We need a radio-controlled boxing robot for ages five and up, with its own handheld remote. The customer is a large toy chain that takes about 200,000 sets a year. They review their range every season, mostly on how many sets come back, so it has to survive children. They will grab a fist while it is punching, bend the arms by hand and lean on it. After that it should box on by itself, with nothing to reset. Take 50 N down on the head and 15 N sideways on a fist.

The remote has two buttons. One sends the robot forward, the other makes it back away in a turn, and both arms punch in turn under either. On fresh cells I want at least 0.15 m/s on a hard floor and at least two punches a second from each arm. The fists should go forward as they punch, not just wave up and down. A finger tap on the forehead counts as a hit and sets off light and sound; after the fifth hit the robot stops for a while. It works in the 27 MHz toy band.

The robot has to fit in 200 mm high, 165 mm wide and 180 mm deep with a fist fully out. The remote's body gets 115 x 80 x 35 mm including buttons, and the antenna may add 110 mm. Keep the whole set under 500 g with cells. The chain packs AA cells with it, so robot and remote each run at 3 V on those. The robot should draw about 1.4 W and play for 3 hours on a set. It must pass EN 71-1 and EN 62115, so no child gets at the cells without a tool.

The designer's answer:

## What the brief asks of the drive

Two buttons give two commands, and both include punching. Either one must move the wheels and both arms. The power budget is 1.4 W at 3 V, or 0.47 A, and 3 hours of it takes 1.4 Ah from the cells.

The load cases are:
- the robot pushing against a wall
- a fist held while the motor runs
- an arm forced by hand
- 50 N on the head
- 15 N across a fist

## One motor, two directions

| Choice | Taken | Other option | Why it loses |
|---|---|---|---|
| Drive | One reversible motor; the right wheel has a ratchet | A motor per wheel and one for the arms | One motor's two directions already cover both commands |
| Arm | Upper arm with a link that keeps the forearm's angle | Rigid bent arm | Its fist stands about level with the shoulder, so it only moves up and down |
| Overload | A slipping clutch in each shoulder | Solid drive | Near a crank's dead centre the rod force has no limit, and something breaks |

The left wheel is fast on the axle. Going forward, a ratchet also drives the right wheel. In reverse that ratchet slips and a second pair of pawls, the hold-back, locks the right wheel to the gearbox. The robot then backs round it on a 70 mm track. A crowned 8 mm front roller skids sideways in the turn.

## Ratio, speed and torque

A 130-size motor gives 1 mN m at 9,000 rpm. Three stages of module 0.5 gears, 8:32, 10:40 and 10:40, make 64:1.

- **Speed:** 9,000/64 = 141 rpm, and on 28 mm tyres that is 0.21 m/s.
- **Punches:** the crank gear meshes 1:1 with the axle gear, so each arm punches 2.3 times a second.

| Axis | Needs | Has |
|---|---|---|
| Axle, wheels slipping at a wall | 0.34 kg x 9.81 x 0.8 x 14 mm = 37 mN m | 1 x 64 x 0.7 = 45 mN m running, 103 at stall |
| Shoulder | 20 g x 9.81 x 30 mm = 6 mN m | clutch slips near 65 mN m |
| Elbow | 15 g x 9.81 x 45 mm = 7 mN m | detent lets go near 40 mN m |

The arm masses and both slip torques are estimates to be tested. The shoulder figure is low because the forearm keeps its angle and is only carried round a 30 mm circle.

## Getting a punch out of a turning crank

Two cranks of 5 mm radius stand half a turn apart, so one arm comes down as the other rises. Each pushes a 109.8 mm rod to a 10 mm lever at the shoulder. The upper arm swings from 20 to 80 degrees forward of hanging.

The upper arm is 30 mm long. A 30 mm link inside it makes a parallelogram with pins 6.5 mm off the shoulder and elbow axes, and holds the forearm 11.5 degrees above level. Each fist moves 30 x (sin 80 - sin 20) = 19 mm forward and 30 x (cos 20 - cos 80) = 23 mm up.

The rods rise through the narrow waist 15.5 mm from the centre and then step out to 31.5 mm at the shoulders. Between the eyes they thicken from 2.2 to 3.2 mm, against buckling.

## When a child holds a fist

The shoulder lever turns on a round spindle and drives the shaft through three sprung dogs with 30 degree flanks. The spring gives about 10 N seated and 13 N lifted. A held arm costs the crank 65/10 x 5 = 33 mN m at mid-stroke, or about 40 with friction. With the wheels slipping as well that makes 77, under the 103 at stall. The next stroke clicks the dogs home.

At the elbow, the link's lower pin stands on a cam held by a sprung 4 mm steel pin. A forced fist turns the cam out of its notch, and later strokes lead it back. Moulded pegs in arc slots stop the shoulder about 4 degrees beyond its stroke.

## Weight on the wheels

The cells sit in a pack on the back. Their 46 g at 31 mm behind the shoulder line offsets part of the arms' 40 g at about 55 mm in front.

With 50 N on the head, the axle takes 23/36 of it, or 16 N a wheel. The left wheel overhangs its bearing by 24.7 mm, so the 3 mm axle sees 16 x 24.7/2.65 = 150 MPa. Drawn C10C yields at about 300, so it holds. The right wheel turns on a stub of the gearbox, whose sleeve rests in the pelvis wall.

## Materials and processes

At 200,000 a year every plastic piece but the antenna's sleeve earns its own mould. That asks for even walls, draft, and shells that part down the middle.

| Pieces | Material | Process | What it asks of the shape |
|---|---|---|---|
| Shells, pads, arms, legs, remote, buttons | ABS | injection moulding | 1.5 mm walls, 1.3 in pelvis, legs, pack and the remote's bottom; mostly 0.5 to 2 degrees of draft |
| Gearbox halves | PA6-GF30 | injection moulding | holds gear centres in damp; bearings moulded in |
| Gears, cranks, rods, levers, shoulder shafts, links, cams, wheels, pawls | acetal | injection moulding | low friction; pawls can flex |
| Visor | smoked PC | injection moulding | glued behind its window |
| Tyres | TPE | injection moulding | stretched on |
| Axle | C10C steel, nickel-plated | cold heading | collar locates the gear; ends reduced to 2.5 mm |
| Crankshaft | brass C360 | sawn hexagon bar | the hexagon is the key; ends tapped M2 |
| Battery contacts | spring steel, nickel-plated | stamping | barbs hold them in slots |
| Clutch, detent and cell springs | spring steel | coiling | closed ends |
| Antenna sleeve | PVC | extruded tube, sawn | plain section |

Motor, speaker, switches, plugs, gear pins and screws are bought.

## Cells, boards and leads

Two AA cells lie side by side in a box 56 x 30 x 16.3 mm, the same in robot and remote. Each door has two hooks and a necked M2 screw that stays in the door.

The receiver board is screwed inside the back. The motor draws 1.4 A when stalled, so motor and supply use 2 A plugs; head and speaker use 1 A ones. A resettable fuse holds 0.65 A and trips at 1.3 A. A stall is barely over that, and under it on tired cells, so the sound chip is also to watch the motor. This cut-off isn't in the model yet. Every 0.15 s it is to mute the bridge for 1 ms and read the voltage that the motor itself makes; a stopped motor makes none, whatever the state of the cells. After two blank readings it is to rest the motor for 3 s, then let it try again. A lasting stall would so take at most 1.4 A x 3 V x 0.3/3.3 = 0.38 W on average, all of it heat. In play the motor takes 1.35 W, but 1 mN m at 9,000 rpm carries 0.94 W of that away as work, so 0.41 W heats it: about as much as a stall. Leads to motor and speaker run down the waist through a comb that keeps them off the rods. Four leads go up the neck, and none enter the arms.

## Order of assembly and service

1. Build motor, gears, axle and the crankshaft with its right crank into the right gearbox half, and close it with the left.
2. Fit the left crank, rods and wheels, then close the pelvis round the gearbox.
3. Lay the back in a fixture with receiver and shoulder clutches. Lay in the chassis and slide the clutches outward, so that their levers' pins enter the rods' eyes.
4. Add the head, plug in the leads and screw on the chest.
5. Plug in the battery pack and screw it on.
6. Build each arm on its pad, so the link goes over its pin in plain view. Then fit arms and legs, add the cells and their door, and build the remote.

For service, the pack comes off with two screws under its cells and unplugs. Each arm comes off with one.

## Check against the brief

| Target | Verdict |
|---|---|
| Robot 200 x 165 x 180 mm | Met: 180.4 high, 146 over the forearm knobs, about 157 deep with a fist out |
| Remote 115 x 80 x 35 mm, antenna 110 mm | Met: 100 x 69 x 30, antenna 98 |
| Set under 500 g | Budget 370 g; the shells may bring it to about 425 g. To be weighed |
| 0.15 m/s, 2 punches a second | Met on fresh cells: 0.21 m/s and 2.3 |
| Fists go forward | Met: 19 mm |
| 1.4 W | Motor 3 V x 0.45 A = 1.35 W; sound peaks come on top. To be tested |
| 3 hours | 1.4 Ah is close to what an alkaline AA gives at this current. To be tested |
| 50 N on the head | Axle holds: 150 MPa against about 300 at yield; shells, gearbox and roller to be tested |
| 15 N across a fist | At full reach and pulled outward, 15 x (96 + 10.4)/10.4 = 153 N on the shoulder screw. To be tested, with the elbow fork |
| Recovers after being held or forced | To be tested; slip torques depend on friction and grease |
| Forehead tap, light and sound, pause after five | Provided; to be tested |
| 27 MHz band | 27.145 MHz; range to be tested |
| EN 71-1, EN 62115 | Doors need a screwdriver; the cut-off for a lasting stall has still to go into the circuit; its heat and the rest to be tested |

Two trade-offs and one risk remain:
- The middle of a fist's front rises to 153 mm at most, below another robot's forehead key, so hits are scored by finger.
- All sets share one frequency, so two played side by side hear each other's remotes.
- With both arms held and the wheels slipping, the load is 80 + 37 = 117 mN m, over the 103 at stall. The motor then stops; with the cut-off it would try again every 3 s until something is let go. Its 1.4 A is barely over the fuse's 1.3 A trip, and tired cells give less, so with the fuse alone, as now drawn, it could go on heating. Before release the cut-off has to be added to the receiver's circuit, and tested for heat on fresh and tired cells, for whether the sound chip keeps its supply while tired cells sag, and for heat with the cut-off itself failed.

design.py (build123d, millimetres) builds the pieces and their assembly, and ends with product, the parts list, where each made piece names the folder of its shop programs. Its other words: bodies: what moves as one, the first standing still; joins: how the copies of a body hold; joints: a tree, each at 0 in the pose drawn; holds_by: the pair that keeps a setting, or hand, or load; flexible: thin and springy; stops: copies that meet at the end of a range; loops: pins that close a linkage; couples: gears, screws, belts and cables; rolls: how it runs on the floor; springs: their two ends; cables: drawn only; order: each copy with the way it comes from, and how far; show: about six seconds of the product at work; along: threaded on before the wire is fixed; beside: lies by the product; bends: pressed aside as the other moves; yearly: how many are made in a year; spec: the ratings, loads, sizes and flows of such a product; drives: what moves each axis; tools: tool points with their payload. Part 1 of 4:

FILE: design.py
"""Radio-controlled boxing robot with its two-button remote. The robot faces -y; its left is +x."""

from functools import cache
from math import acos, atan2, cos, degrees, dist, exp, pi, radians, sin, tan

from build123d import *


LEFT, RIGHT, FRONT, BACK = 1, -1, -1, 1
OUTER, INNER = 1, -1

# Mouldings and their screws
WALL, THIN_WALL, DRAFT, CORE_DRAFT, PLAY = 1.5, 1.3, 0.7, 0.55, 0.2
SCREW_D, PILOT_D, CLEAR_D, BOSS_D, WELL_D, WELL_WALL = 2.2, 1.8, 2.5, 4.4, 5, 1.2
SPIGOT, SCREW_SEAT, PILOT_DEPTH = 0.8, 2.2, 8.5
PEG_D, GLUE = 2, 0.05
BOARD, KEY_FLOAT = 1.2, 0.3  # a key floats on its switch, so that no tolerance holds it down

# Head
HEAD_TOP, HEAD_R, JAW_Z, JAW_CURVE = 180, 17.2, 145, 45
HEAD_Z = HEAD_TOP - HEAD_R
NECK_Z, NECK_R, NECK_SPIGOT_R, NECK_FLANGE_R = 139.4, 10, 7.5, 9.2
EAR_Z, EAR_STEPS = 158.5, [(5, 18.3), (3.2, 19.8)]
VISOR_OUTLINE = [(0, 150.4), (2.6, 150.4), (2.6, 149), (5.8, 148.7), (10.7, 152.4), (10.8, 158.7), (13, 160.4), (12.9, 163.4), (10, 166.2), (5.3, 166.6), (0, 164.6)]
MASK_OUTLINE = [(0, 155), (6, 153.6), (10.3, 156.5), (10.3, 159), (12.5, 160.7), (12.4, 163.2), (9.8, 165.7), (5.4, 166.1), (0, 164.1)]
EYE = [(2.2, 158.4), (6.8, 158), (9.6, 162.8)]
CREST = [(0, 163), (2.9, 163), (3.2, 172.8), (4.6, 177), (7, 179.2), (7, 182), (0, 182)]
CHEEK = [(10, 145.4), (19, 145.4), (19, 156.3), (14.6, 156.8), (13.4, 160.6), (10, 160.6)]  # the plate runs back to the parting
TEMPLE_GROOVE = [(12.4, 163), (19, 169.2), (19, 170.6), (12.4, 164.4)]
CHIN = [(-2.3, 145.3), (2.3, 145.3), (2.9, 151), (-2.9, 151)]
JAW = [(2, 146.4), (10.8, 146.4), (13, 152), (13.4, 157), (12.9, 160.2), (10.4, 160.2), (2, 150)]
VISOR_T, VISOR_EDGE, VISOR_POST = 1.15, 6.8, (9, 153.5)
CREST_PROUD = 0.4
KEY_Z, KEY_FLANGE, KEY_GAP = 170, (4.3, 167.5, 173), 0.7  # the crest's front half is the forehead key
HEAD_SCREWS, LED_Z = [(-7.5, 170.5), (7.5, 170.5)], 160

# Torso. Rows: height, half width, depth to the front, depth to the back, fullness
WAIST_Z, TORSO_SIDE, TORSO_BACK = 90, 34.4, 18
TORSO_ROWS = [(88, 23.2, 17.4, 18.5, 2.4), (98, 27.2, 19, 19.5, 2.5), (108, 31, 20.3, 20.5, 2.6), (118, 34.6, 21, 21, 2.7),
              (128, 35.6, 20, 21, 2.8), (138, 33.5, 16, 20, 2.7), (148, 29, 10, 17, 2.5)]
PECTORAL, PECTORAL_Y, PECTORAL_LEAN = [(11.5, 131), (23.5, 144.6), (33.5, 133.5), (32.5, 127.5), (16, 118.5), (11.5, 123)], -23.2, 0.3
YOKE = [(7, 0, 134), (21.5, 0, 152), (36, 0, 152), (36, 0, 121), (15, 0, 110), (12, 16, 131), (23.5, 14, 144), (33, 15, 132), (16, 17, 118),
        *((x, PECTORAL_Y + PECTORAL_LEAN * (x + z - sum(PECTORAL[0])), z) for x, z in PECTORAL)]
RIBCAGE = [(10, 0, 134), (33, 0, 125), (29, 0, 110), (5, 0, 92.5), (31.5, -14.5, 124), (27, -15.3, 112.5), (13, -21.2, 105), (2.5, -20.8, 94.5), (14, -23.3, 119), (10, -18, 130)]
STERNUM = [(13, 0, 139), (20, 0, 119), (7, 0, 98), (8.7, -19.6, 137.3), (8.5, -25.2, 130.5), (14.5, -26, 118), (3.2, -25.2, 103), (3.5, -22, 100.5)]
SHIELD_BOSS = [(0, 110.5), (4.2, 112.4), (9.2, 118.5), (9.2, 125), (4.8, 129.8), (0, 129.8)]
SHIELD_Y, HEXAGON_Z, HEXAGON_R = -27.4, 120.6, 7.8
RING_Z, DOME = 147, [(19, 3), (26.5, 15.2), (35.5, 22.8)]
TORSO_SCREWS = [(-9, 99), (9, 99), (-21, 133), (21, 133)]
WAIST_NECK, WAIST_FLANGE = (20.6, 14.6), (22.2, 16.2)

# Shoulder pads
RING, RING_X, RING_CROWN_X, RING_FACE_X, RING_R, RING_ROOT_R = (1.2, RING_Z), 34.5, 40.6, 42, 24.7, 23.4
HOOD_ROWS = [(40.6, 1.2, 24, 5), (47, 2, 22.9, 14), (53, 3.2, 20.7, 27), (58, 4.6, 17.2, 44), (61.6, 5.6, 12.4, 64), (63.3, 6, 6.5, 82)]  # x, centre y, radius, slope
HOOD_TILT, HOOD_EDGE, HOOD_LIP, RING_BORE_R = 12, 9, 2.2, 21.9
PANEL_T, PANEL_EDGE, PANEL_ARC, PAD_SEAM_Y = 1.15, 12, [(46, -25), (57.8, 1), (53, 30)], 0.7

# Arms. Swing is measured forward from hanging straight down
SHOULDER_Z, ARM_X, UPPER_ARM = 143, 54, 30
PLINTH_R, PAD_PEG_Z, PAD_PEG_D = 10.4, (SHOULDER_Z - 8.3, SHOULDER_Z + 8.3), 3.6  # the arm's thrust face on the pad
SHANK_R, BARREL_R, ELBOW_R, ARM_HALF, FORK_HALF, FORK_DEPTH, CHEEK_STEP = (9.9, 9.4), 11.5, 10, 9.2, 4.7, 7.6, 0.6
CAP_R, CAP_X, CAP_HOLE_D, CAP_NOTCHES = 6.4, 13.4, 7, 12
TONGUE_R, TONGUE_HALF, PIVOT_D = 9.5, 4.5, 5.2
SLEEVE = [(10.5, 9), (16, 11.8), (50, 14.8)]  # distance from the elbow, radius
CUFF = [(49.5, 16.6), (52, 16.9), (53.2, 16.6), (53.2, 15.9), (55, 15.4), (57.5, 11)]
FIST_PLAN = [(0, 77.5), (7.5, 76.8), (12.4, 70.5), (12.6, 58), (9, 53), (-8, 53), (-11.3, 62), (-12.3, 69), (-8.5, 76.4)]
FIST_HALF, FINGER_GAPS = 14, (-6.3, 0, 6.3)
RIDGE = [(0, 15.5, 11.6), (0, 18.5, 13.8), (0, 24.5, 14.9), (0, 33.5, 13.8), (3.4, 18.8, 13.3), (3.8, 24.4, 14.4), (3, 33.2, 13.3), (6, 16, 9.3), (6.8, 29.5, 10.4), (4, 34, 12), (0, 34.3, 12)]
LOUVRES, RIDGE_RIB, RIDGE_RIB_HALF = (26.4, 28.6, 30.8), 0.6, 2.8
WRIST_TAB = [(0, 54, 14.3), (3.6, 54, 13.9), (0, 60.2, 14.2), (3, 60, 13.8), (5, 54, 11), (4.6, 62, 11), (0, 62.3, 11)]
THUMB = [(-6, 55, 9), (-6, 55, 1), (-6, 69, 11.5), (-6, 69, -1.5), (-13, 58, 8), (-13, 58, 3), (-15, 62.5, 8.3), (-15, 62.5, 0.5), (-14, 67.3, 8.5), (-14, 67.3, 0)]
TRIM_OUTLINE = [(12.5, -6), (17, -8.4), (49.2, -11.8), (49.2, 10.6), (29, 9.8), (24, 6.4), (14.5, 7), (12.5, 5)]
TRIM_T, KNOB_AT, KNOB_R, KNOB_X, KNOB_FLUTES = 1.1, 38, 5.2, 18.8, 12
FOREARM_SCREWS, TRIM_PEGS = [(19, 0), (58.5, -4.5)], [(27, -3), (46, 4)]
JOURNAL_D, KEY_AF, KEY_END = 6, 4.6, 5.3
GUIDE_ANGLE, GUIDE_R, GUIDE_PIN_D, LINK_W, LINK_T, FOREARM_RISE = -40, 6.5, 2.6, 2.2, 2, 11.5
SHOULDER_STOP_D, SHOULDER_SWEEP, ELBOW_STOP_D, ELBOW_STOP_R, ELBOW_SWEEP, ELBOW_MIDDLE = 4, 32, 3.2, 6.2, 35, 51  # 4 to 8 degrees beyond the stroke
CAM_R, CAM_X, HUB_D, DETENT_D, DETENT_PIN, DETENT_LIFT, DETENT_SEAT = 7.9, 3, 7.6, 4, 6, 1.5, 15.2  # the elbow's overload detent
DETENT_FLANK, DETENT_MOUTH, DETENT_WIRE, DETENT_COILS, DETENT_FREE = 30, 18, 0.4, 4.5, 7.3  # the flanks lead the pin in from 18 degrees to each side

# Pelvis
PELVIS_ROWS = [(32, 25, 19, 31, 2), (42, 26, 20.8, 29.5, 2.1), (52, 26.8, 22.2, 27, 2.2), (62, 27.8, 23, 24.8, 2.4),
               (72, 28.5, 23, 23, 2.6), (82, 28.3, 21.2, 22, 2.7), (92, 23.2, 17.3, 18.5, 2.4)]
SKIRT_Z, BELLY_X, BELLY_FRONT, BELLY_BACK = 2.2, 30.6, -33.5, 41
BELLY = [*((y, 2.7 + 0.015 * abs(y)) for y in (BELLY_FRONT, 0, BELLY_BACK)), (BELLY_BACK, 22), (26, 42.4), (0, 43), (-16, 41), (BELLY_FRONT, 29)]
STRIPE = [(3.2, 37.6), (5.8, 37.6), (10, 68), (27.5, 79.8), (26, 85), (14.4, 84.6), (3.8, 70)]
APRON = [(0, 38.4), (12, 39.5), (15.3, 43), (22, 73), (24, 77), (0, 77)]
APRON_LINES = [[(8.3, 41), (9, 41), (12.2, 57.8), (14.8, 57.8), (14.9, 58.5), (11.6, 58.5)], [(11.3, 41), (12, 41), (17.2, 69.5), (16.5, 69.5)]]
BADGE, BADGE_Y = [(0, 72.3), (3.3, 72.3), (11.2, 82.2), (7, 88), (0, 88)], -24.6
BADGE_CORE = [(-1.6, 76.4), (1.6, 76.4), (6.3, 83.4), (-6.3, 83.4)]
SPEAKER_AT, SPEAKER_D, SPEAKER_T, SOUND_HOLE_D, SOUND_RINGS = (-11.5, 16.6), 23, 4.5, 1.8, [(4.5, 4), (9, 8)]
PELVIS_SCREWS, LEG_PEG_Z, CHASSIS_POST_Z = [(-7.5, 76), (7.5, 76), (-22.6, 7.1), (22.6, 7.1)], 36, 29
FOOT_SCREWS, FOOT_SEAT_Z, FOOT_LUG_Z = {FRONT: (24, -36.5), BACK: (14, 44.2)}, 4, (5.2, 10.8)  # toe and heel are screwed up into lugs of the belly
COMB_Z, COMB_SLOTS_X, COMB_DEPTH = 66, (-3.5, 3.5), 9  # keeps the leads of motor and speaker from the rods

# Legs and soles
HIP, HIP_SEAT_X, HIP_BOSS_X, HIP_HOLE_D = (2.5, 69), 29, 48.6, 7.2
THIGH = [(-17, 44, 4), (25, 42, 4), (1.5, 65.8, 17.4)]
THIGH_SIDE = [(47.2, 36), (42, 90)]
FOOT = [(-32.7, -2, 3.6), (43.5, -2, 3.6), (39, 24, 7), (26, 42, 4), (-19.3, 45.4, 3.8), (-32.7, 29, 3.6)]
FLANK = [(-8, 46.5, 58.2, 50.5), (7, 46.3, 56, 50), (22, 46, 53, 48.5), (37, 46, 48.6, 46.3), (52, 45.6, 45.9, 45.2)]  # height; x at toe, middle and heel
LEG_EDGE = [(10, 0), (10, 30.5), (24, 48), (26, 54), (28.2, 66), (29.6, 78), (30.2, 90)]
INSTEP_LEAN, INSTEP_STEPS = 40, [[(25, -19), (25, -1.5), (43.9, 12.3), (43.8, 20.5)], [(19.7, -19), (19.7, 0.6), (29.5, 15), (29.4, 19.7)]]  # outlines seen square to the instep
INSTEP_STEP, KNEE_Z, ARCH, ARCH_X = 0.6, 53.5, (8, 1, 19), 57
THIGH_BEVEL, FOOT_BEVEL_X, FOOT_BEVEL = 2.2, 44, [(-35, -30), (50, -30), (49, 27), (29, 46.5), (-20.6, 49), (-35, 30.6)]
FENDER, FENDER_PROUD = (6, -10, 47), 0.8  # its centre, and its radius at its foot
SOLE, SOLE_GAP = [(-25, -40, 2.5), (45.5, -28.3, 11.5), (19, 5, 40), (44.5, 37, 11.5), (-25, 48, 2.5)], 9.4
SOLE_TOP, LEDGE_T = [(-50, 11), (-24, 11), (6, 5), (12, 5), (38, 11), (58, 11)], 2.4
WHEEL_OPENING, SOLE_RIB_Z = 24, 5.7  # a rib stiffens the floor at each end of the opening
TOE_PLATE, TOE_PLATE_T = [(0, 7.8), (37, 7.8), (40, 14.4), (0, 14.4)], 1.1

# Gear train and wheels
MODULE, PRESSURE, SHIFT, BACKLASH = 0.5, 20, 0.35, 0.06
MOTOR_TEETH, FIRST_TEETH, PINION_TEETH, WHEEL_TEETH = 8, 32, 10, 40
REDUCTION = FIRST_TEETH / MOTOR_TEETH * (WHEEL_TEETH / PINION_TEETH) ** 2
WHEEL_D, WHEEL_W, TRACK, TYRE_T, TYRE_STRETCH = 28, 7, 70, 2, 0.6
AXLE, AXLE_D, AXLE_END_D, AXLE_LENGTH, AXLE_LEAD, AXLE_COLLAR_D, AXLE_COLLAR_X = (14, WHEEL_D / 2), 3, 2.5, 82, 0.3, 4.4, (-4, -3)
AXLE_SLEEVE, SLEEVE_KEY_AF, STUB_D, BEARING_X, BEARING_PLAY, HUB_GRIP, HUB_FLOOR, END_GAP = (8, 6), 5.8, 5.5, 10.6, 0.1, 0.06, 1.2, 0.5
PIN_D, PIN_SEAT, RUNNING_BORE, GEAR_PIN, GEAR_PIN_X, ROLLER_PIN = 2, 2.04, 2.1, 16, -4.5, 14
ROLLER, ROLLER_D, ROLLER_W = (-22, 4), 8, 7
CASE_HALF, FIRST_GEAR_ANGLE, CASE_SCREWS = 10, 128, [(-13, 6.6), (-2.6, 36.2), (26.6, 24)]
MOTOR_PINION_X, FIRST_GEAR_X, SECOND_GEAR_X, AXLE_GEAR_X = (2.2, 6.2), (2.8, 5.3, 9.3), (1, 6.2, 9.3), (1.8, 5.6)
MOTOR_D, MOTOR_FLATS, MOTOR_LENGTH, MOTOR_BOSS_D, MOTOR_SHAFT, MOTOR_TAG_R = 20, 15, 25, 6, 9.5, 7  # 130-size can
NOSE_D, NOSE_DEPTH = 9, 11.4  # the motor's seat, with room for the pinion's gate mark and the rotor's end float
RATCHET_TEETH, RATCHET_R, RATCHET_DEPTH, PAWL_T, PAWL_LENGTH, PAWL_LEAN, PAWL_LAND, PAWL_PRELOAD, PAWL_HUB_D = 12, 10.6, 0.7, 0.8, 11, 45, 0.35, 0.15, 9
HOLD_BACK_X, WHEEL_WEB_X, RATCHET_X = (31.2, 33.3), (33.5, 35), (37.1, 39.5)

# Cranks, rods, levers and the overload clutch of each shoulder
CRANKSHAFT_AF, CRANKSHAFT_LENGTH, CRANK_JOURNAL_D, CRANK_HUB_X, CRANK_WEB_X = 3, 23, 7, 7, (11.6, 14.2)
HUB_SCREW_D, HUB_SCREW, HUB_SEAT, TAP_DEPTH, DRILL_DEPTH = 2, 5, 12.6, 5, 6.5  # M2
CLUTCH_R, CLUTCH_DOGS, DOG_FLANK, DOG_HEIGHT, DOG_TOP, CLUTCH_GAP, SPINDLE_D = (3.4, 5.8), 3, 30, 0.8, 0.6, 0.1, 4.4
SPRING_D, SPRING_WIRE, SPRING_COILS, SPRING_FREE, SPRING_X, THRUST_RIB_X = 6.2, 0.7, 3, 7.2, (22, 27.2), (18.7, 19.9)
CRANK_R, CRANK_PIN_D, LEVER, LEVER_LEAD, LEVER_X = 5, 4.4, 10, 30, 28
ROD, ROD_T, ROD_W, ROD_X, ROD_KINKS, ROD_SWELL = 109.8, 2.2, 4.4, (15.5, 31.5), (62, 103), [(13, 0), (22, 1), (84, 1), (94, 0)]
CRANK_POSE = 255

# Battery box for two AA cells (IEC R6), the same in backpack and remote
CELL_D, CELL_LENGTH, CELL_NUB, CELL_PITCH, CELL_DEPTH = 14.3, 50.3, 1.2, 14.8, 8.9
BOX_LENGTH, BOX_WIDTH, BOX_DEPTH, DOOR_T, DOOR_SLIDE, DOOR_SCREW_Y, DOOR_HOOKS_X = 56, 30, 16.3, 1.4, 1.8, 20.5, (-14, 14)
BOX_LIP, PLUS_SLOT, MINUS_SLOT, POLE_MARK_X = 1.7, 6.2, 8, 20  # only a cell's nub passes between the lips at plus
DOOR_SEAT, DOOR_LAND, DOOR_TAB, DOOR_SCREW_D, DOOR_SCREW, DOOR_THREAD, DOOR_NECK_D, NUT_AF, NUT_T = 2, 1.3, 6.5, 2, 8, 3, 1.4, 4, 1.6  # M2
KEEPER_W, KEEPER_T = 5, 0.9
CONTACT_T, CONTACT_W, CONTACT_TOP, TONGUE_ROOT, TONGUE_W, TONGUE_ANGLE, TONGUE_BEND_R, TAG_W, TAG_END = 0.2, 10, 1.6, 3, 4.6, 5, 1.5, 2.4, 20
CONTACT_BITE, BEND_RELIEF, TAG_HOLE, BARB = 0.3, 0.4, (1.2 - TAG_END, 1), [(-13, 0), (-13.3, 0.2), (-15, 0)]  # the barb bites into its slot
CELL_SPRING_D, CELL_SPRING_WIRE, CELL_SPRING_COILS, CELL_SPRING_FREE = 4.6, 0.4, 3.5, 9.5  # 3.3 N on a cell of 49.2, 4.6 N on one of 50.5

# Backpack
PACK_Y, PACK_Z = 39.5, 119.5
PACK_DEPTH = PACK_Y - TORSO_BACK
PACK_RIM = [(14, -20.3, 6), (27.6, -12.6, 6), (25.6, 23.5, 8), (0, 22, 10)]
PACK_FACE = [(13, -19.8, 5.5), (26.8, -12.5, 5.5), (27, 15.6, 5), (0, 20, 8.3)]
POD, POD_DEPTH, PACK_SCREWS_X, COVER_T = (32, -12, 5.5), 8, (-14, 14), 1
SWITCH_Y, SWITCH_BODY, SWITCH_KNOB, SWITCH_PITCH, SWITCH_PIN, SWITCH_TRAVEL = -20, (12.7, 6.7, 6.4), (3.9, 5), 4.7, 5, 2.2  # slide switch SS-12D10
SUPPLY_WINDOW, SUPPLY_WINDOW_Z = (14, 10, 3), 108.3  # the pack's lead is plugged in through it
RECEIVER_Y, RECEIVER_Z, RECEIVER, RECEIVER_HOLES_X = 10.5, 116, (46, 25), (-19.5, 19.5)

# Remote, in its own frame: lying on its back, antenna along +y
REMOTE_AT, REMOTE_TURN, REMOTE_SPLIT, REMOTE_DECK = (80, -84), -75, 15, 26.5
REMOTE_SPINE = [(7, 50, 15), (11, 47, 15), (17, 10, 15), (9.3, -45.5, 15), (7, -50, 15), (6.9, -49.98, 16), (6.9, -49.98, 13.8), (6.5, 47.5, 22), (10.5, 38.5, 25.6), (14.5, 10, 25.6), (11.5, -15, 25.6),
                (7.3, -43, 22), (6.3, -48.5, 19), (7, 46, 0), (14, 10, 0), (8, -24, 0), (6, -47, 10.5)]
REMOTE_WINGS = [(18.3, 45.8, 15), (22.3, 42.3, 15), (34.3, 20, 15), (34, 14, 15), (14, -12, 15), (18, 44.3, 19), (21.5, 41.3, 19), (33, 19.7, 19), (32.7, 14.3, 19),
                (13, 35, 25.3), (19, 23, 25), (19, 8, 25), (10, -8, 24), (19.8, 43, 0), (28, 24, 0), (27.8, 10, 0), (12, -10, 0)]
REMOTE_TAIL = [(30, 16, 15), (31.8, 6, 15), (14.2, -41.5, 15), (9, -46, 15), (30.6, 6, 18.5), (13.4, -41, 17.5), (20, 14, 24.4), (19.5, 4, 24.6), (8.3, -42.5, 21),
               (26, 15, 0), (27.5, 6, 0), (19.5, -20, 0), (12, -40.5, 9.5)]
DECK, DECK_FOOT, DECK_BEVEL = [(0, -5.5, 15.8), (9.5, 35.6, 6.6), (-9.5, 35.6, 6.6)], 19.5, 25  # the raised panel round the buttons, at its foot
VENT_FRAME = [(10, -43.5), (13, -40), (30, 5.8), (29, 9.6), (21.4, 4.6)]
VENTS = [[(21.5, -5.2), (25.3, -2.2), (27.9, 5.6), (22.9, 2.2)], [(18.3, -17.3), (21, -14.3), (24.1, -5.3), (20.6, -8.2)],
         [(15.1, -28.3), (17.2, -25.6), (20, -17.3), (17.4, -20.2)], [(12.2, -38), (13.6, -36.4), (16.3, -28.6), (14.6, -30.6)]]
WING_LINES = [[(14.3, 6.9), (17.5, 8), (20, 24.1), (28.5, 31.5), (27.8, 32.3), (19, 24.6), (16.6, 8.8), (14.3, 8)]]
BUTTONS_Y, BUTTON_D, BUTTON_PROUD, BEZEL_D = (27, -3.8), 14.4, 3.6, 20
ANTENNA_LENGTH, SLEEVE_D, SLEEVE_BORE, TIP_D, TIP_LENGTH = 98, 4.4, 2.4, 6.7, 13
REMOTE_BOX_Y, REMOTE_SCREWS, SENDER_Z, SENDER, SENDER_HOLES = 11.5, [(-23.5, 24), (23.5, 24), (0, -23.5)], 18.4, (41.5, 46), [(-17.6, 3.5), (17.6, 3.5)]
SLEEVE_ROOT_Y, COLLAR_D, COLLAR_Y = 43.1, 7, (44.3, 47.1)  # the sleeve's collar lies between two ribs of each shell
PUSH_BODY, PUSH_BODY_H, PUSH_H, PUSH_TRAVEL = 6, 3.5, 5, 0.25  # 6 x 6 x 5 tactile switch


# Geometry helpers


def slope(angle):
    return tan(radians(angle))


def polar(radius, angle, centre=(0, 0)):
    return (centre[0] + radius * cos(radians(angle)), centre[1] + radius * sin(radians(angle)))


def bearing(a, b):
    return degrees(atan2(b[1] - a[1], b[0] - a[0]))


def meet(a, ra, b, rb, way):
    """The point ra from a and rb from b, to the left (1) or right (-1) of the line a to b."""
    d = dist(a, b)
    return polar(ra, bearing(a, b) + way * degrees(acos((ra**2 + d**2 - rb**2) / (2 * ra * d))), a)


def flipped(points):
    return [(-p[0], *p[1:]) for p in reversed(points)]


def both(half):
    """A symmetric outline or cloud of corners from its +x half."""
    return list(half) + [p for p in flipped(half) if p[0]]


def box(x0, x1, y0, y1):
    return [(x0, y0), (x1, y0), (x1, y1), (x0, y1)]


def hexagon(flats, turn=0):
    return [polar(flats / 2 / cos(pi / 6), turn + 60 * k) for k in range(6)]


def shrunk(points, by):
    """The polygon with each side moved inward."""
    ring = list(zip(points[-1:] + points[:-1], points, points[1:] + points[:1]))
    way = 1 if sum(b[0] * c[1] - c[0] * b[1] for _, b, c in ring) > 0 else -1
    out = []
    for a, b, c in ring:
        before, turn = bearing(a, b), (bearing(b, c) - bearing(a, b) + 180) % 360 - 180
        out.append(polar(way * by / cos(radians(turn / 2)), before + turn / 2 + 90, b))
    return out


def between(first, second, plane, start, end):
    return Solid.make_loft([plane.offset(start) * first, plane.offset(end) * second], ruled=True)


def prism(points, plane, start, end, draft=0, inset=0):
    """A polygon on the plane, from start to end along its normal, narrowing by the draft."""
    first, second = (Wire.make_polygon(shrunk(points, inset + by)) for by in (0, abs(end - start) * slope(draft)))
    return between(first, second, plane, start, end)


def belt(circles, inset=0):
    """The outline that a belt takes round circles (x, y, r) listed anticlockwise."""
    rings = [((x, y), r - inset) for x, y, r in circles]
    pairs = list(zip(rings, rings[1:] + rings[:1]))
    leave = [bearing(a, b) - degrees(acos((ra - rb) / dist(a, b))) for (a, ra), (b, rb) in pairs]
    edges = []
    for k, ((a, ra), (b, rb)) in enumerate(pairs):
        wrap = (leave[k] - leave[k - 1]) % 360
        edges.append(Edge.make_three_point_arc(*(polar(ra, leave[k] - wrap * part, a) for part in (1, 0.5, 0))))
        edges.append(Edge.make_line(polar(ra, leave[k], a), polar(rb, leave[k], b)))
    return Wire(edges)


def plate(circles, plane, start, end, draft=0, inset=0):
    """A round-cornered prism, narrowing by the draft."""
    return between(belt(circles, inset), belt(circles, inset + abs(end - start) * slope(draft)), plane, start, end)


def rounded(length, width, radius, centre=(0, 0)):
    return [(centre[0] + x, centre[1] + y, radius) for x, y in box(radius - length / 2, length / 2 - radius, radius - width / 2, width / 2 - radius)]


def post(at, plane, start, end, d, draft=0):
    """A round post or hole at a point of the plane, d across at start and narrowing by the draft."""
    seat = Plane(plane.from_local_coords((*at, start)), x_dir=plane.x_dir, z_dir=plane.z_dir * (1 if end > start else -1))
    length = abs(end - start)
    return Solid.make_cone(d / 2, d / 2 - length * slope(draft), length, seat) if draft else Solid.make_cylinder(d / 2, length, seat)


def turned(profile, at=(0, 0), plane=Plane.XY, seam=0):
    """A body of revolution about the plane's normal. Profile corners are (radius, height); a pair of them is an arc through the first to the second."""
    spot = lambda p: (*polar(p[0], seam, at), p[1])
    edges, last = [], profile[0]
    for step in profile[1:] + profile[:1]:
        curved = isinstance(step[0], tuple)
        edges.append(Edge.make_three_point_arc(spot(last), *map(spot, step)) if curved else Edge.make_line(spot(last), spot(step)))
        last = step[1] if curved else step
    return plane * Solid.revolve(Face(Wire(edges)), 360, Axis((*at, 0), (0, 0, 1)))


def faceted(corners, inset=0):
    """The convex body over the corners, with each facet moved inward."""
    hull = ConvexPolyhedron(corners, align=Align.NONE, mode=Mode.PRIVATE).solid()
    if not inset:
        return hull
    body = Solid.make_box(600, 600, 600, Plane((-300, -300, -300)))
    for face in sorted(hull.faces(), key=lambda f: -f.area):
        body = body.split(Plane(face.center() - face.normal_at() * inset, z_dir=face.normal_at()), Keep.BOTTOM)
    return body


def softened(corners, radius, inset=0):
    """The faceted body with its edges rounded."""
    if inset >= radius / 2 - 0.01:
        return faceted(corners, inset)
    return faceted(corners, radius).offset_3d(None, radius - inset)


def lofted(rows, side, inset=0):
    """The front or back half of a smooth trunk through the rows, reaching 1 past the parting."""
    hoops = []
    for z, half, front, back, fullness in rows:
        half, depth = half - inset * 1.05, (front if side == FRONT else back) + 1 - inset
        points = []
        for k in range(13):
            c, s = cos(k * pi / 12), abs(sin(k * pi / 12))
            r = (abs(c) ** fullness + s**fullness) ** (-1 / fullness)
            points.append(Vector((half - depth * r * s * slope(1.5)) * r * c, side * (depth * r * s - 1), z))
        ends = [Vector(-slope(1.5), way * side, 0) * depth * pi / 12 for way in (1, -1)]
        hoops.append(Wire([Edge.make_spline(points, ends, parameters=list(range(13)), scale=False), Edge.make_line(points[-1], points[0])]))
    return Solid.make_loft(hoops)


def joined(*bodies):
    return Part() + list(bodies)


def common(body, *tools):
    """What the body shares with each of the tools, as a list of solids."""
    return [solid for tool in tools for solid in (body & tool).solids()]


# Screwed seams: a boss on one shell enters the foot of a well on the other. way is the side of the plane that the shell lies on.


def bosses(points, plane, way, inside):
    return common(inside, *(post(p, plane, -way * SPIGOT, way * 45, BOSS_D, -CORE_DRAFT) for p in points)) + [post(p, plane, -way * SPIGOT, 0, BOSS_D) for p in points]


def pilot(at, plane, mouth, end):
    return post(at, plane, mouth, end, PILOT_D, CORE_DRAFT)


def pilots(points, plane, way, depth=PILOT_DEPTH):
    return [pilot(p, plane, -way * (SPIGOT + 0.1), way * depth) for p in points]


def well_tubes(points, plane, way, inside):
    return common(inside, *(post(p, plane, 0, way * 45, WELL_D + 2 * WELL_WALL, -CORE_DRAFT) for p in points))


def wells(points, plane, way):
    return [post(p, plane, way * SCREW_SEAT, way * 50, WELL_D, -CORE_DRAFT) for p in points]


def screw_ways(points, plane, way):
    return [post(p, plane, -way, way * height, d) for p in points for height, d in ((SPIGOT, BOSS_D + 0.1), (SCREW_SEAT + 1, CLEAR_D))]


# Head. Plane.XZ looks to the front, so a shell on a side lies at -side along it.


@cache
def head_skin(inset=0):
    r, curve, floor = HEAD_R - inset, JAW_CURVE - inset, JAW_Z + inset
    jaw = lambda z: (HEAD_R - JAW_CURVE + (curve**2 - (HEAD_Z - z) ** 2) ** 0.5, z)
    profile = [(0, floor - 1), jaw(floor + 0.3), (jaw(HEAD_Z - 8), (r, HEAD_Z)), (polar(r, 45, (0, HEAD_Z)), (0, HEAD_Z + r))]
    return turned(profile, seam=90)


def ears():
    (r0, x0), (r1, x1) = EAR_STEPS
    profile = [(0, 15), (r0, 15), (r0, x0 - 0.7), (r0 - 0.7, x0), (r1 + 0.2, x0 + 0.1), (r1, x1 - 0.7), ((r1 / 2, x1 - 0.15), (0, x1))]
    return [turned([(p[0], side * p[1]) if not isinstance(p[0], tuple) else tuple((r, side * x) for r, x in p) for p in profile], (0, EAR_Z), Plane.YZ) for side in (LEFT, RIGHT)]


def neck_bore(inset=0):
    return turned([(0, NECK_Z - 6), (NECK_SPIGOT_R - WALL + inset, NECK_Z - 6), (NECK_SPIGOT_R - WALL + inset, NECK_Z + 1.5),
                   (NECK_R - WALL + inset, NECK_Z + 2.5), (NECK_R - WALL + inset, JAW_Z + 3), (0, JAW_Z + 3)], seam=90)


def head_room():
    return [head_skin(WALL), neck_bore(), post((0, EAR_Z), Plane.YZ, -17.6, 17.6, 4)]


def crest(side, grow=0):
    return prism(both(CREST), Plane.XZ, side, -side * 25, CORE_DRAFT, -grow)


def helmet_half(side):
    """What each half starts from: the bowl, the neck with its flange, the ears, and that side's own relief."""
    under = NECK_Z - WALL - 0.15
    neck = [(0, under - 1.8), (NECK_FLANGE_R, under - 1.3), (NECK_FLANGE_R, under - 0.1), (NECK_SPIGOT_R, under), (NECK_SPIGOT_R, NECK_Z + 0.05),
            (NECK_R, NECK_Z + 0.2), (NECK_R, JAW_Z + 1), (0, JAW_Z + 1)]
    with BuildPart() as half:
        add([head_skin(), turned(neck, seam=90), *ears()])
        if side == BACK:
            add(common(head_skin(-CREST_PROUD), crest(BACK)))
        else:
            add(common(head_skin(-0.6), *(prism(cheek, Plane.XZ, -1, 25, DRAFT) for cheek in (CHEEK, flipped(CHEEK)))))
            add(common(head_skin(-1.1), *(prism(jaw, Plane.XZ, 4, 25, DRAFT) for jaw in (JAW, flipped(JAW)))))
            add(common(head_skin(-1.6), prism(CHIN, Plane.XZ, 9, 25, DRAFT)))
        add([prism(groove, Plane.XZ, side, -side * 25, -DRAFT) - head_skin(0.45) for groove in (TEMPLE_GROOVE, flipped(TEMPLE_GROOVE))], mode=Mode.SUBTRACT)
        add(head_room(), mode=Mode.SUBTRACT)
        split(bisect_by=Plane.XZ, keep=Keep.TOP if side == FRONT else Keep.BOTTOM)
    return half.part


def visor_window():
    return prism(both(VISOR_OUTLINE), Plane.XZ, 8, 25, -DRAFT)


@cache
def make_helmet_front():
    with BuildPart() as helmet:
        add(helmet_half(FRONT))
        add(common(head_skin(WALL / 2), *(post(p, Plane.XZ, BOARD, 20, BOSS_D, -CORE_DRAFT) for p in HEAD_SCREWS)))
        add(prism(box(-1.5, 1.5, NECK_Z - WALL - 0.6, NECK_Z + 0.6), Plane.XZ, NECK_SPIGOT_R - 1, NECK_FLANGE_R - 0.3))  # key against turning
        add([visor_window(), crest(FRONT, 0.15), *(pilot(p, Plane.XZ, BOARD, 9.5) for p in HEAD_SCREWS)], mode=Mode.SUBTRACT)
    return helmet.part


VISOR_POSTS, VISOR_SEAT = [(side * VISOR_POST[0], VISOR_POST[1]) for side in (LEFT, RIGHT)], 7.5


@cache
def make_helmet_back():
    with BuildPart() as helmet:
        add(helmet_half(BACK))
        add(well_tubes(HEAD_SCREWS, Plane.XZ, -1, head_skin(WALL / 2)))
        add(common(head_skin(WALL / 2), *(post(p, Plane.XZ, VISOR_SEAT, -20, 2.2, -0.7) for p in VISOR_POSTS)))
        add([*wells(HEAD_SCREWS, Plane.XZ, -1), *(post(p, Plane.XZ, 1, -5, CLEAR_D) for p in HEAD_SCREWS)], mode=Mode.SUBTRACT)
    return helmet.part


@cache
def make_visor():
    rim = [(0, 148.6), (6.2, 148), (11.5, 152), (11.6, 158.2), (13.6, 160), (13.5, 163.7), (10.3, 166.9), (5.2, 167.3), (3.9, 167), (3.4, 165.65), (0, 164.4)]
    with BuildPart() as visor:
        add(common(head_skin(WALL + GLUE), prism(both(rim), Plane.XZ, VISOR_EDGE, 25, DRAFT)))
        add(common(head_skin(WALL - 0.6), prism(both(MASK_OUTLINE), Plane.XZ, 4, 25, DRAFT, -0.1)))
        add([prism(eye, Plane.XZ, 10, 25, -DRAFT) - head_skin(WALL - 0.05) for eye in (EYE, flipped(EYE))], mode=Mode.SUBTRACT)
        add(head_skin(WALL + GLUE + VISOR_T), mode=Mode.SUBTRACT)
        add(common(head_skin(WALL + 0.5), *(post(p, Plane.XZ, VISOR_SEAT, 20, 2.6, -DRAFT) for p in VISOR_POSTS)))
    return visor.part


def key_room():
    return head_skin(WALL + KEY_FLOAT)


@cache
def make_forehead_key():
    half, low, high = KEY_FLANGE
    with BuildPart() as key:
        add(common(head_skin(-CREST_PROUD), crest(FRONT)))
        add([visor_window(), key_room()], mode=Mode.SUBTRACT)
        split(bisect_by=Plane.XZ.offset(KEY_GAP))
        add(common(key_room(), prism(box(-half, half, low, high), Plane.XZ, 6, 25, -DRAFT))[0] - head_skin(WALL + KEY_FLOAT + 1.1))
        add(post((0, KEY_Z), Plane.XZ, BOARD + PUSH_H, 14, 2.6, -DRAFT))
    return key.part


# Torso


def slab(half, low, high, side):
    """All between two heights and two sides, closing by the draft toward that side's face."""
    return prism(box(-half, half, low, high), Plane.XZ, side * 0.5, -side * 50, DRAFT)


def dome(side, inset):
    (x0, r0), (x1, r1), (x2, r2) = DOME
    profile = [(0, side * (x0 + inset * 1.1)), (r0, side * (x0 + inset * 1.1)), ((r1 - inset * 0.7, side * (x1 + inset * 0.7)), (r2 - inset * 1.15, side * x2)), (0, side * x2)]
    return turned(profile, (0, RING_Z), Plane.YZ, seam=-60)


@cache
def torso_skin(side, inset=0):
    with BuildPart() as skin:
        add(common(lofted(TORSO_ROWS, side, inset), slab(45, WAIST_Z + inset, NECK_Z - inset, side)))
        add([softened(YOKE, 1.5, inset), softened(flipped(YOKE), 1.5, inset)])
        if side == FRONT:
            for corners in (RIBCAGE, STERNUM):
                add(softened(both(corners) + [(0, 6, 120)], 1.5, inset))
            add(prism(both(SHIELD_BOSS), Plane.XZ, 23, -SHIELD_Y - inset, 28, inset * 1.15 - 2.4))
        else:
            split(bisect_by=Plane.XZ.offset(inset - TORSO_BACK), keep=Keep.TOP)
        add([dome(LEFT, inset), dome(RIGHT, inset)])
        add(slab(TORSO_SIDE - inset, 80, 175, side), mode=Mode.INTERSECT)
    return skin.part


def oval(half, depth, low, high, side):
    """One side's half of a collar at the waist."""
    return common(lofted([(z, half, depth, depth, 2.4) for z in (low - 1, high + 1)], side), slab(45, low, high, side))[0]


def torso_seats(side):
    """Openings on the parting: for the waist, the neck, the shoulder shafts and the pads' pegs."""
    across = [(SHOULDER_Z, JOURNAL_D + PLAY), *((z, PAD_PEG_D) for z in PAD_PEG_Z)]
    return [oval(WAIST_NECK[0] + 0.1, WAIST_NECK[1] + 0.1, WAIST_Z - 1, WAIST_Z + 3, side), post((0, 0), Plane.XY, NECK_Z - 3, NECK_Z + 1, 2 * NECK_SPIGOT_R + 0.2),
            *(post((0, z), Plane.YZ, way * 31, way * 36, d) for z, d in across for way in (LEFT, RIGHT))]


def neck_keyway():
    return prism(box(-1.6, 1.6, NECK_Z - 3, NECK_Z + 1), Plane.XZ, 5, NECK_FLANGE_R)


def torso_half(side):
    with BuildPart() as half:
        add(torso_skin(side))
        split(bisect_by=Plane.XZ, keep=Keep.TOP if side == FRONT else Keep.BOTTOM)
        add(torso_skin(side, WALL), mode=Mode.SUBTRACT)
        add(torso_seats(side), mode=Mode.SUBTRACT)
    return half.part


@cache
def make_chest():
    badge = lambda across, y0, y1, draft: prism([(x * 1.0, HEXAGON_Z + z * 0.9) for x, z in hexagon(across)], Plane.XZ, y0, y1, draft)
    flats, face = 2 * HEXAGON_R * cos(pi / 6), -SHIELD_Y
    rib, tongue = box(*THRUST_RIB_X, SHOULDER_Z - 3.5, SHOULDER_Z + 9), box(*THRUST_RIB_X, SHOULDER_Z - 2, SHOULDER_Z + 2)  # stop each shoulder shaft inboard
    with BuildPart() as chest:
        add(torso_half(FRONT))
        add(common(torso_skin(FRONT, WALL / 2), *(prism(outline, Plane.XZ, 0, 25, -CORE_DRAFT) for outline in (rib, flipped(rib)))))
        add([prism(outline, Plane.XZ, 0, -2, CORE_DRAFT) for outline in (tongue, flipped(tongue))])
        add(badge(flats + 0.4, face - 0.2, face + 1.4, 35))
        add(badge(flats - 5, face + 0.7, face + 2, -15), mode=Mode.SUBTRACT)
        add(badge(flats - 7, face + 0.5, face + 1.5, 25))
        add(bosses(TORSO_SCREWS, Plane.XZ, 1, torso_skin(FRONT, WALL / 2)))
        add([*pilots(TORSO_SCREWS, Plane.XZ, 1, 16), neck_keyway()], mode=Mode.SUBTRACT)
    return chest.part


PACK_BOSSES = [(x, PACK_Z) for x in PACK_SCREWS_X]
RECEIVER_BOSSES = [(x, RECEIVER_Z) for x in RECEIVER_HOLES_X]
PACK_SEAT = PACK_Y - BOX_DEPTH - THIN_WALL


def pack_pilots():
    return [pilot(p, Plane.XZ, -PACK_SEAT, -14) for p in PACK_BOSSES]


@cache
def make_back():
    inside = torso_skin(BACK, WALL / 2)
    with BuildPart() as back:
        add(torso_half(BACK))
        add(well_tubes(TORSO_SCREWS, Plane.XZ, -1, inside))
        add(common(inside, *(post(p, Plane.XZ, -RECEIVER_Y, -20, BOSS_D, -CORE_DRAFT) for p in RECEIVER_BOSSES)))
        add([post(p, Plane.XZ, 1 - TORSO_BACK, end, BOSS_D + 0.2, 1) for p in PACK_BOSSES for end in (-PACK_SEAT, -14.5)])
        add([*wells(TORSO_SCREWS, Plane.XZ, -1), plate(rounded(*SUPPLY_WINDOW, (0, SUPPLY_WINDOW_Z)), Plane.XZ, -14, -25)], mode=Mode.SUBTRACT)
        add([*screw_ways(TORSO_SCREWS, Plane.XZ, -1), *pack_pilots(), *(pilot(p, Plane.XZ, -RECEIVER_Y, -16.3) for p in RECEIVER_BOSSES)], mode=Mode.SUBTRACT)
    return back.part


# Battery box, in its own frame: the door's face at z = 0, the cells below it along x.


def door_outline(grow=0, slide=0):
    return rounded(BOX_LENGTH + 2 + 2 * grow, BOX_WIDTH + 1.4 + slide + 2 * grow, 1.5, (0, 0.7 + slide / 2))


def door_tab(grow=0, slide=0):
    return [(0, DOOR_SCREW_Y - 5, 3.2 + grow), (0, DOOR_SCREW_Y + slide, 3.2 + grow)]


NUT_SEAT, CELL_END = DOOR_TAB + 1.2, BOX_LENGTH / 2 - BOX_LIP + CELL_NUB
NUT_MOUTH = NUT_SEAT + NUT_T + 1.2
CELL_SPRING = BOX_LENGTH / 2 - CONTACT_T + CELL_END - CELL_LENGTH
POLES = [(way * end, way * CELL_PITCH / 2, end) for way in (1, -1) for end in (1, -1)]  # the end of the box, the cell's y, and 1 for plus


def box_walls():
    return [plate(rounded(BOX_LENGTH + 2 * THIN_WALL + 0.4, BOX_WIDTH + 2 * THIN_WALL + 0.4, 1.5), Plane.XY, -0.5, -BOX_DEPTH - THIN_WALL, DRAFT),
            plate(door_outline(1.2, DOOR_SLIDE), Plane.XY, -0.5, -DOOR_T - 1.2), plate(door_tab(1.4, DOOR_SLIDE), Plane.XY, -0.5, -NUT_SEAT, DRAFT),
            plate([(0, BOX_WIDTH / 2, 3.5), (0, DOOR_SCREW_Y, 3.5)], Plane.XY, -DOOR_TAB, -NUT_MOUTH, DRAFT)]


def box_pocket():
    """The door's recess, whose tab is also the finger's way under a cell, the cells' pocket and the slots of the contacts."""
    end = BOX_LENGTH / 2
    rooms = [plate(door_outline(0.15, DOOR_SLIDE), Plane.XY, 1, -DOOR_T), plate(door_tab(0.15, DOOR_SLIDE), Plane.XY, -DOOR_TAB, 1, -DRAFT),
             prism(box(BOX_LIP - end, end - BOX_LIP, -BOX_WIDTH / 2, BOX_WIDTH / 2), Plane.XY, -BOX_DEPTH, 0, -DRAFT)]
    slots = [(way, y, CONTACT_T + PLAY, width) for way, y, width in ((1, -CELL_PITCH / 2, CONTACT_W), (1, CELL_PITCH / 2, CONTACT_W), (-1, 0, CELL_PITCH + CONTACT_W))]
    slots += [(way, y, BOX_LIP + 1, PLUS_SLOT if pole > 0 else MINUS_SLOT) for way, y, pole in POLES] + [(-1, 0, BOX_LIP + 1, CELL_PITCH)]
    return rooms + [prism(box(way * (end - depth), way * end, y - width / 2, y + width / 2), Plane.XY, -BOX_DEPTH, 0, -CORE_DRAFT) for way, y, depth, width in slots]


def pole_marks():
    """A plus and a minus on the floor under each cell."""
    bars = [(way * POLE_MARK_X, y, size) for way, y, pole in POLES for size in ((0.5, 2.5), (2.5, 0.5))[:1 + (pole > 0)]]
    return [prism(box(x - a, x + a, y - b, y + b), Plane.XY, -BOX_DEPTH - 0.1, 0.2 - BOX_DEPTH) for x, y, (a, b) in bars]


def box_ways():
    """Ways through the box: for the contacts' tags, and the door's hooks, screw and nut."""
    end = BOX_LENGTH / 2
    tags = [prism(box(end - 1, end, y - TAG_W / 2 - 0.3, y + TAG_W / 2 + 0.3), Plane.XY, -BOX_DEPTH + 0.5, -TAG_END) for y in (-CELL_PITCH / 2, CELL_PITCH / 2)]
    hooks = [prism(box(x - 2.7, x + 2.7, -BOX_WIDTH / 2 - 3, -BOX_WIDTH / 2 + 0.5), Plane.XY, -WALL, -BOX_DEPTH - 3, -DRAFT) for x in DOOR_HOOKS_X]
    nut = prism([(x, DOOR_SCREW_Y + y) for x, y in hexagon(NUT_AF - 0.08)], Plane.XY, -NUT_SEAT, -NUT_SEAT - NUT_T - 1.5)
    return [*tags, *hooks, nut, post((0, DOOR_SCREW_Y), Plane.XY, 1 - DOOR_TAB, -NUT_SEAT - 1, DOOR_SCREW_D + 0.4)]

def nut_keeper(y, root):
    """A rib of the piece behind the box, across the mouth of the nut's pocket, so that the screw can't push the nut out."""
    return prism(box(-KEEPER_W / 2, KEEPER_W / 2, y - KEEPER_T / 2, y + KEEPER_T / 2), Plane.XY, -NUT_MOUTH - PLAY, root, -CORE_DRAFT)


@cache
def make_battery_door(hole=DOOR_SCREW_D):  # the screw is wound through a tapped hole; undone, it hangs by its neck, with its thread drawn up into the tube
    edge, screw, under = -BOX_WIDTH / 2, (0, DOOR_SCREW_Y), -DOOR_SEAT - DOOR_LAND
    with BuildPart() as door:
        add(plate(door_outline(), Plane.XY, -DOOR_T, 0))
        add(plate(door_tab(), Plane.XY, under, 0) - prism(box(-5, 5, 0, BOX_WIDTH / 2 + 1.4), Plane.XY, -5, -DOOR_T))
        add(post(screw, Plane.XY, under, -DOOR_TAB, 5, DRAFT))
        for x in DOOR_HOOKS_X:
            add(prism([(edge + 1.3, -1), (edge + 1.3, -2.7), (edge - 1.5, -2.7), (edge - 1.5, -1.9), (edge - 1, -WALL - 0.1), (edge, -WALL - 0.1), (edge, -1)], Plane.YZ, x - 2.5, x + 2.5))
        add([post(screw, Plane.XY, 1, -DOOR_SEAT, 4.4), post(screw, Plane.XY, 1, -5, hole), post(screw, Plane.XY, under, -DOOR_TAB, CLEAR_D, -CORE_DRAFT)], mode=Mode.SUBTRACT)
    return door.part


TONGUE_RISE = BOX_LENGTH / 2 - CELL_END - CONTACT_T + CONTACT_BITE
TONGUE_LENGTH = (TONGUE_RISE - TONGUE_BEND_R * (1 - cos(radians(TONGUE_ANGLE)))) / sin(radians(TONGUE_ANGLE))
TONGUE_WINDOW = (TONGUE_W + 1.2, TONGUE_LENGTH + 1.1)


def contact(width, tongues, tagged):
    """A contact in the flat of its strip: y = 0 is the door's face, and the tongues rise along +z."""
    half, (window_w, window_h) = width / 2, TONGUE_WINDOW
    centre, turn = (-TONGUE_ROOT, CONTACT_T + TONGUE_BEND_R), -90 - TONGUE_ANGLE
    with BuildPart() as strip:
        with BuildSketch():
            with Locations((0, -(CONTACT_TOP + BOX_DEPTH) / 2)):
                Rectangle(2 * half, BOX_DEPTH - CONTACT_TOP)
            for x in tongues:
                with Locations((x, (BEND_RELIEF - window_h) / 2 - TONGUE_ROOT)):
                    Rectangle(window_w, window_h + BEND_RELIEF, mode=Mode.SUBTRACT)
                with Locations((x, BEND_RELIEF / 2 - TONGUE_ROOT)):
                    Rectangle(TONGUE_W, BEND_RELIEF)
            barb = [(half + proud, y) for y, proud in reversed(BARB)]
            for corners in (barb, flipped(barb)):
                Polygon(*corners, align=None)
            if tagged:
                with Locations((0, -(BOX_DEPTH + TAG_END) / 2)):
                    Rectangle(TAG_W, TAG_END - BOX_DEPTH)
                with Locations((0, TAG_HOLE[0])):
                    Circle(TAG_HOLE[1] / 2, mode=Mode.SUBTRACT)
        extrude(amount=CONTACT_T)
        for x in tongues:
            with BuildSketch(Plane.YZ.offset(x)):
                with BuildLine():
                    ends = [[polar(r, -90, centre), polar(r, turn, centre), polar(TONGUE_LENGTH, turn - 90, polar(r, turn, centre))] for r in (TONGUE_BEND_R, TONGUE_BEND_R + CONTACT_T)]
                    for r in (TONGUE_BEND_R, TONGUE_BEND_R + CONTACT_T):
                        CenterArc(centre, r, -90, -TONGUE_ANGLE)
                    Polyline(ends[0][1], ends[0][2], ends[1][2], ends[1][1])
                    Line(ends[0][0], ends[1][0])
                make_face()
            extrude(amount=TONGUE_W / 2, both=True)
    return strip.part


@cache
def make_end_contact():  # at plus
    return contact(CONTACT_W, [0], True)


@cache
def make_spring_contact():  # at minus
    return contact(CONTACT_W, [], True)


@cache
def make_bridge_contact():
    return contact(CELL_PITCH + CONTACT_W, [-CELL_PITCH / 2], False)


@cache
def make_cell_spring():
    return coil(CELL_SPRING_D, CELL_SPRING_WIRE, CELL_SPRING)


@cache
def pack_skin(inset=0):
    (x, y, r), rim = POD, -PACK_DEPTH - 0.01 * bool(inset)
    pack = between(belt(both(PACK_RIM), inset), belt(both(PACK_FACE), inset), Plane.XY, rim, -inset)
    return joined(pack, plate([(-x, y, r), (x, y, r)], Plane.XY, rim, POD_DEPTH - PACK_DEPTH - inset, 6, inset))


PACK = Location(Plane((0, PACK_Y, PACK_Z), x_dir=(-1, 0, 0), z_dir=(0, 1, 0)))
SWITCH_FOOT = -THIN_WALL - SWITCH_BODY[2]


def pack_room():
    return [pack_skin(THIN_WALL), *(PACK.inverse() * dome(side, -PLAY) for side in (LEFT, RIGHT))]


@cache
def make_backpack():
    end, (knob, _) = SWITCH_BODY[0] / 2 + 0.1, SWITCH_KNOB
    cheek = box(end, end + THIN_WALL, SWITCH_Y - 6, -BOX_WIDTH / 2)
    with BuildPart() as pack:
        add(pack_skin())
        add(pack_room(), mode=Mode.SUBTRACT)
        add([*box_walls(), *common(pack_skin(WALL / 2), *(prism(outline, Plane.XY, -1, SWITCH_FOOT + 1, CORE_DRAFT) for outline in (cheek, flipped(cheek))))])
        add(box_pocket(), mode=Mode.SUBTRACT)
        add(pole_marks())
        add([*box_ways(), *(post((x, 0), Plane.XY, -10, -20, CLEAR_D) for x in PACK_SCREWS_X),
             prism(box(-(knob + SWITCH_TRAVEL) / 2, (knob + SWITCH_TRAVEL) / 2, SWITCH_Y - knob / 2, SWITCH_Y + knob / 2), Plane.XY, 1, -THIN_WALL - 0.1, inset=-0.3)], mode=Mode.SUBTRACT)
    return pack.part


@cache
def make_pack_cover():  # shuts the pack's bare tags and leads in where the back curves away, and holds the switch in its pocket
    face = COVER_T - PACK_DEPTH
    with BuildPart() as cover:
        add(common(pack_skin(THIN_WALL + GLUE), prism(box(-50, 50, -50, 50), Plane.XY, -PACK_DEPTH, face)))
        add([prism(box(x - 0.6, x + 0.6, SWITCH_Y - 2.5, SWITCH_Y + 2.5), Plane.XY, SWITCH_FOOT, face, -CORE_DRAFT) for x in (-SWITCH_PITCH / 2, SWITCH_PITCH / 2)])
        add(nut_keeper(DOOR_SCREW_Y, face))
        add([*pack_room()[1:], plate(rounded(*SUPPLY_WINDOW, (0, SUPPLY_WINDOW_Z - PACK_Z)), Plane.XY, -PACK_DEPTH - 1, face + 1),
             *(post((x, 0), Plane.XY, -PACK_DEPTH - 1, face + 1, BOSS_D + 0.5) for x in PACK_SCREWS_X)], mode=Mode.SUBTRACT)
    return cover.part


# Shoulder pads, as on the left side

SHOULDER = (0, SHOULDER_Z)


def swung(centre, length, angle):
    """The (y, z) of a point swung forward from straight below the centre."""
    return polar(length, -90 - angle, centre)


GUIDE_PIN, SECOND_STOP = (swung(SHOULDER, GUIDE_R, GUIDE_ANGLE + turn) for turn in (0, 180))
PLINTH_X = ARM_X - ARM_HALF - PLAY


def hood(inset=0, limit=None):
    """The pad's crown as a whole body, leaning to the back. A limit keeps it inside a bore of the ring."""
    hoops = []
    for k, (x, y, r, angle) in enumerate(HOOD_ROWS):
        r -= inset * cos(radians(angle))
        if limit:
            r = min(r, limit - (y - RING[0]) - 0.25 * k)
        hoops.append(Wire.make_circle(r, Plane((x - inset * sin(radians(angle)) * bool(k) - bool(limit), y, RING_Z), x_dir=(0, 0, -1), z_dir=(1, 0, 0))))
    return Solid.make_loft(hoops)


def above(height, lean=2):
    """All above a plane that rises to the back, at this height over the ring's centre."""
    tilted = Pos(RING_FACE_X, *RING) * Rot(HOOD_TILT, 0, 0) * Rot(0, -lean, 0)
    return tilted * Solid.make_box(70, 80, 40, Plane((-20, -40, height)))


def pad_seam(inset):
    """The fine line across the pad's crown."""
    return prism(box(PAD_SEAM_Y - 0.2, PAD_SEAM_Y + 0.2, RING_Z, RING_Z + 30), Plane.YZ, RING_FACE_X + 0.5, 66, -CORE_DRAFT) - hood(inset + 0.15)


def pad_room(inset=0):
    bore = RING_BORE_R + inset
    ring = turned([(0, RING_X - 1), (bore, RING_X - 1), (bore - 0.2, RING_FACE_X - WALL + inset), (0, RING_FACE_X - WALL + inset)], RING, Plane.YZ, seam=-90)
    return [ring, *common(hood(0.5 - inset, bore - 0.35), above(HOOD_EDGE - 1, 3))]


def plinth_room():
    return turned([(4.4, RING_X - 1), (PLINTH_R - 1.3, RING_X - 1), (PLINTH_R - 1.45, PLINTH_X - WALL), (4.55, PLINTH_X - WALL)], SHOULDER, Plane.YZ)


def pad_bore():
    return post(SHOULDER, Plane.YZ, RING_X - 0.5, ARM_X - ARM_HALF, JOURNAL_D + PLAY, CORE_DRAFT)


@cache
def make_pad(side):
    if side == RIGHT:
        return mirror(make_pad(LEFT), Plane.YZ)
    ring = [(0, RING_X), (RING_ROOT_R, RING_X), ((RING_R - 0.6, RING_CROWN_X - 3), (RING_R, RING_CROWN_X)), (RING_R - 0.1, RING_FACE_X - 0.5), (RING_R - 0.6, RING_FACE_X), (0, RING_FACE_X)]
    with BuildPart() as pad:
        add(common(hood(), above(HOOD_EDGE, 3)))
        add(pad_seam(0), mode=Mode.SUBTRACT)
        add(common(hood(-0.55) - above(HOOD_EDGE + HOOD_LIP, -1), above(HOOD_EDGE, 3)))
        add(turned(ring, RING, Plane.YZ, seam=-90))
        add(pad_room(), mode=Mode.SUBTRACT)
        add([post(SHOULDER, Plane.YZ, RING_FACE_X - 0.5, end, 2 * PLINTH_R, DRAFT) for end in (RING_X, PLINTH_X)])
        add(plinth_room(), mode=Mode.SUBTRACT)
        add([post(GUIDE_PIN, Plane.YZ, PLINTH_X, ARM_X - LINK_ROOM, SHOULDER_STOP_D, DRAFT), post(SECOND_STOP, Plane.YZ, PLINTH_X, PLINTH_X + 2.6, SHOULDER_STOP_D, DRAFT),
             turned([(0, 50), (GUIDE_PIN_D / 2 + 0.03, 50), (GUIDE_PIN_D / 2 - 0.03, ARM_X + 1.5), (GUIDE_PIN_D / 2 - 0.5, ARM_X + 2.3), (0, ARM_X + 2.3)], GUIDE_PIN, Plane.YZ)])
        add([post((0, z), Plane.YZ, PLINTH_X - 1, TORSO_SIDE - WALL, PAD_PEG_D + 0.16, CORE_DRAFT) for z in PAD_PEG_Z])
        add(pad_bore(), mode=Mode.SUBTRACT)
    return pad.part


@cache
def make_pad_panel(side):
    if side == RIGHT:
        return mirror(make_pad_panel(LEFT), Plane.YZ)
    (_, front), _, (_, back) = PANEL_ARC
    with BuildPart() as panel:
        add(hood(-PANEL_T) - hood(-GLUE))
        add(above(PANEL_EDGE - 0.1, 1), mode=Mode.INTERSECT)
        with BuildSketch(Plane.XY.offset(RING_Z)):
            with BuildLine():
                ThreePointArc(*PANEL_ARC)
                Polyline(PANEL_ARC[0], (RING_FACE_X + GLUE, front), (RING_FACE_X + GLUE, back), PANEL_ARC[2])
            make_face()
        extrude(amount=30, mode=Mode.INTERSECT)
        add(pad_seam(-PANEL_T), mode=Mode.SUBTRACT)
    return panel.part


# Upper arm: the shoulder at the origin, hanging along -z, outward along +x. The same halves serve both arms.

ELBOW, ARM_PEG = (0, -UPPER_ARM), (0, -17)
SHANK, BARRELS = [(0, 0, SHANK_R[0]), (*ELBOW, SHANK_R[1])], [((0, 0), BARREL_R), (ELBOW, ELBOW_R)]
LINK_ROOM = LINK_T / 2 + PLAY


@cache
def upper_arm_skin(half, inset=0):
    start, side = -half * bool(inset), ARM_HALF - CHEEK_STEP - inset
    face, edge = side if inset else ARM_HALF, 1.6 - inset * 0.6
    with BuildPart() as skin:
        add(plate(SHANK, Plane.YZ, start, half * side, 1.5, inset))
        fillet(skin.faces().sort_by(Axis.X)[-1 if half == OUTER else 0].edges(), 2.4 - inset)
        for at, radius in BARRELS:
            r = radius - inset
            corner = ((r - 0.1 - 0.3 * edge, half * (face - 0.3 * edge)), (r - 0.1 - edge, half * face))
            add(turned([(0, start), (r, start), (r - 0.1, half * (face - edge)), corner, (0, half * face)], at, Plane.YZ))
        if half == OUTER:
            add(turned([(0, 2), (BARREL_R - 0.4 - inset, 2), (BARREL_R - 0.6 - inset, 7.6 - inset / 2), ((9.4 - inset * 0.7, 10 - inset * 0.7), (CAP_R, 11.3 - inset)), (0, 11.3 - inset)], plane=Plane.YZ))
    return skin.part


def fork(half):
    return prism(box(-14, 14, -45, ELBOW[1] + FORK_DEPTH), Plane.YZ, half * FORK_HALF, -half, -DRAFT)
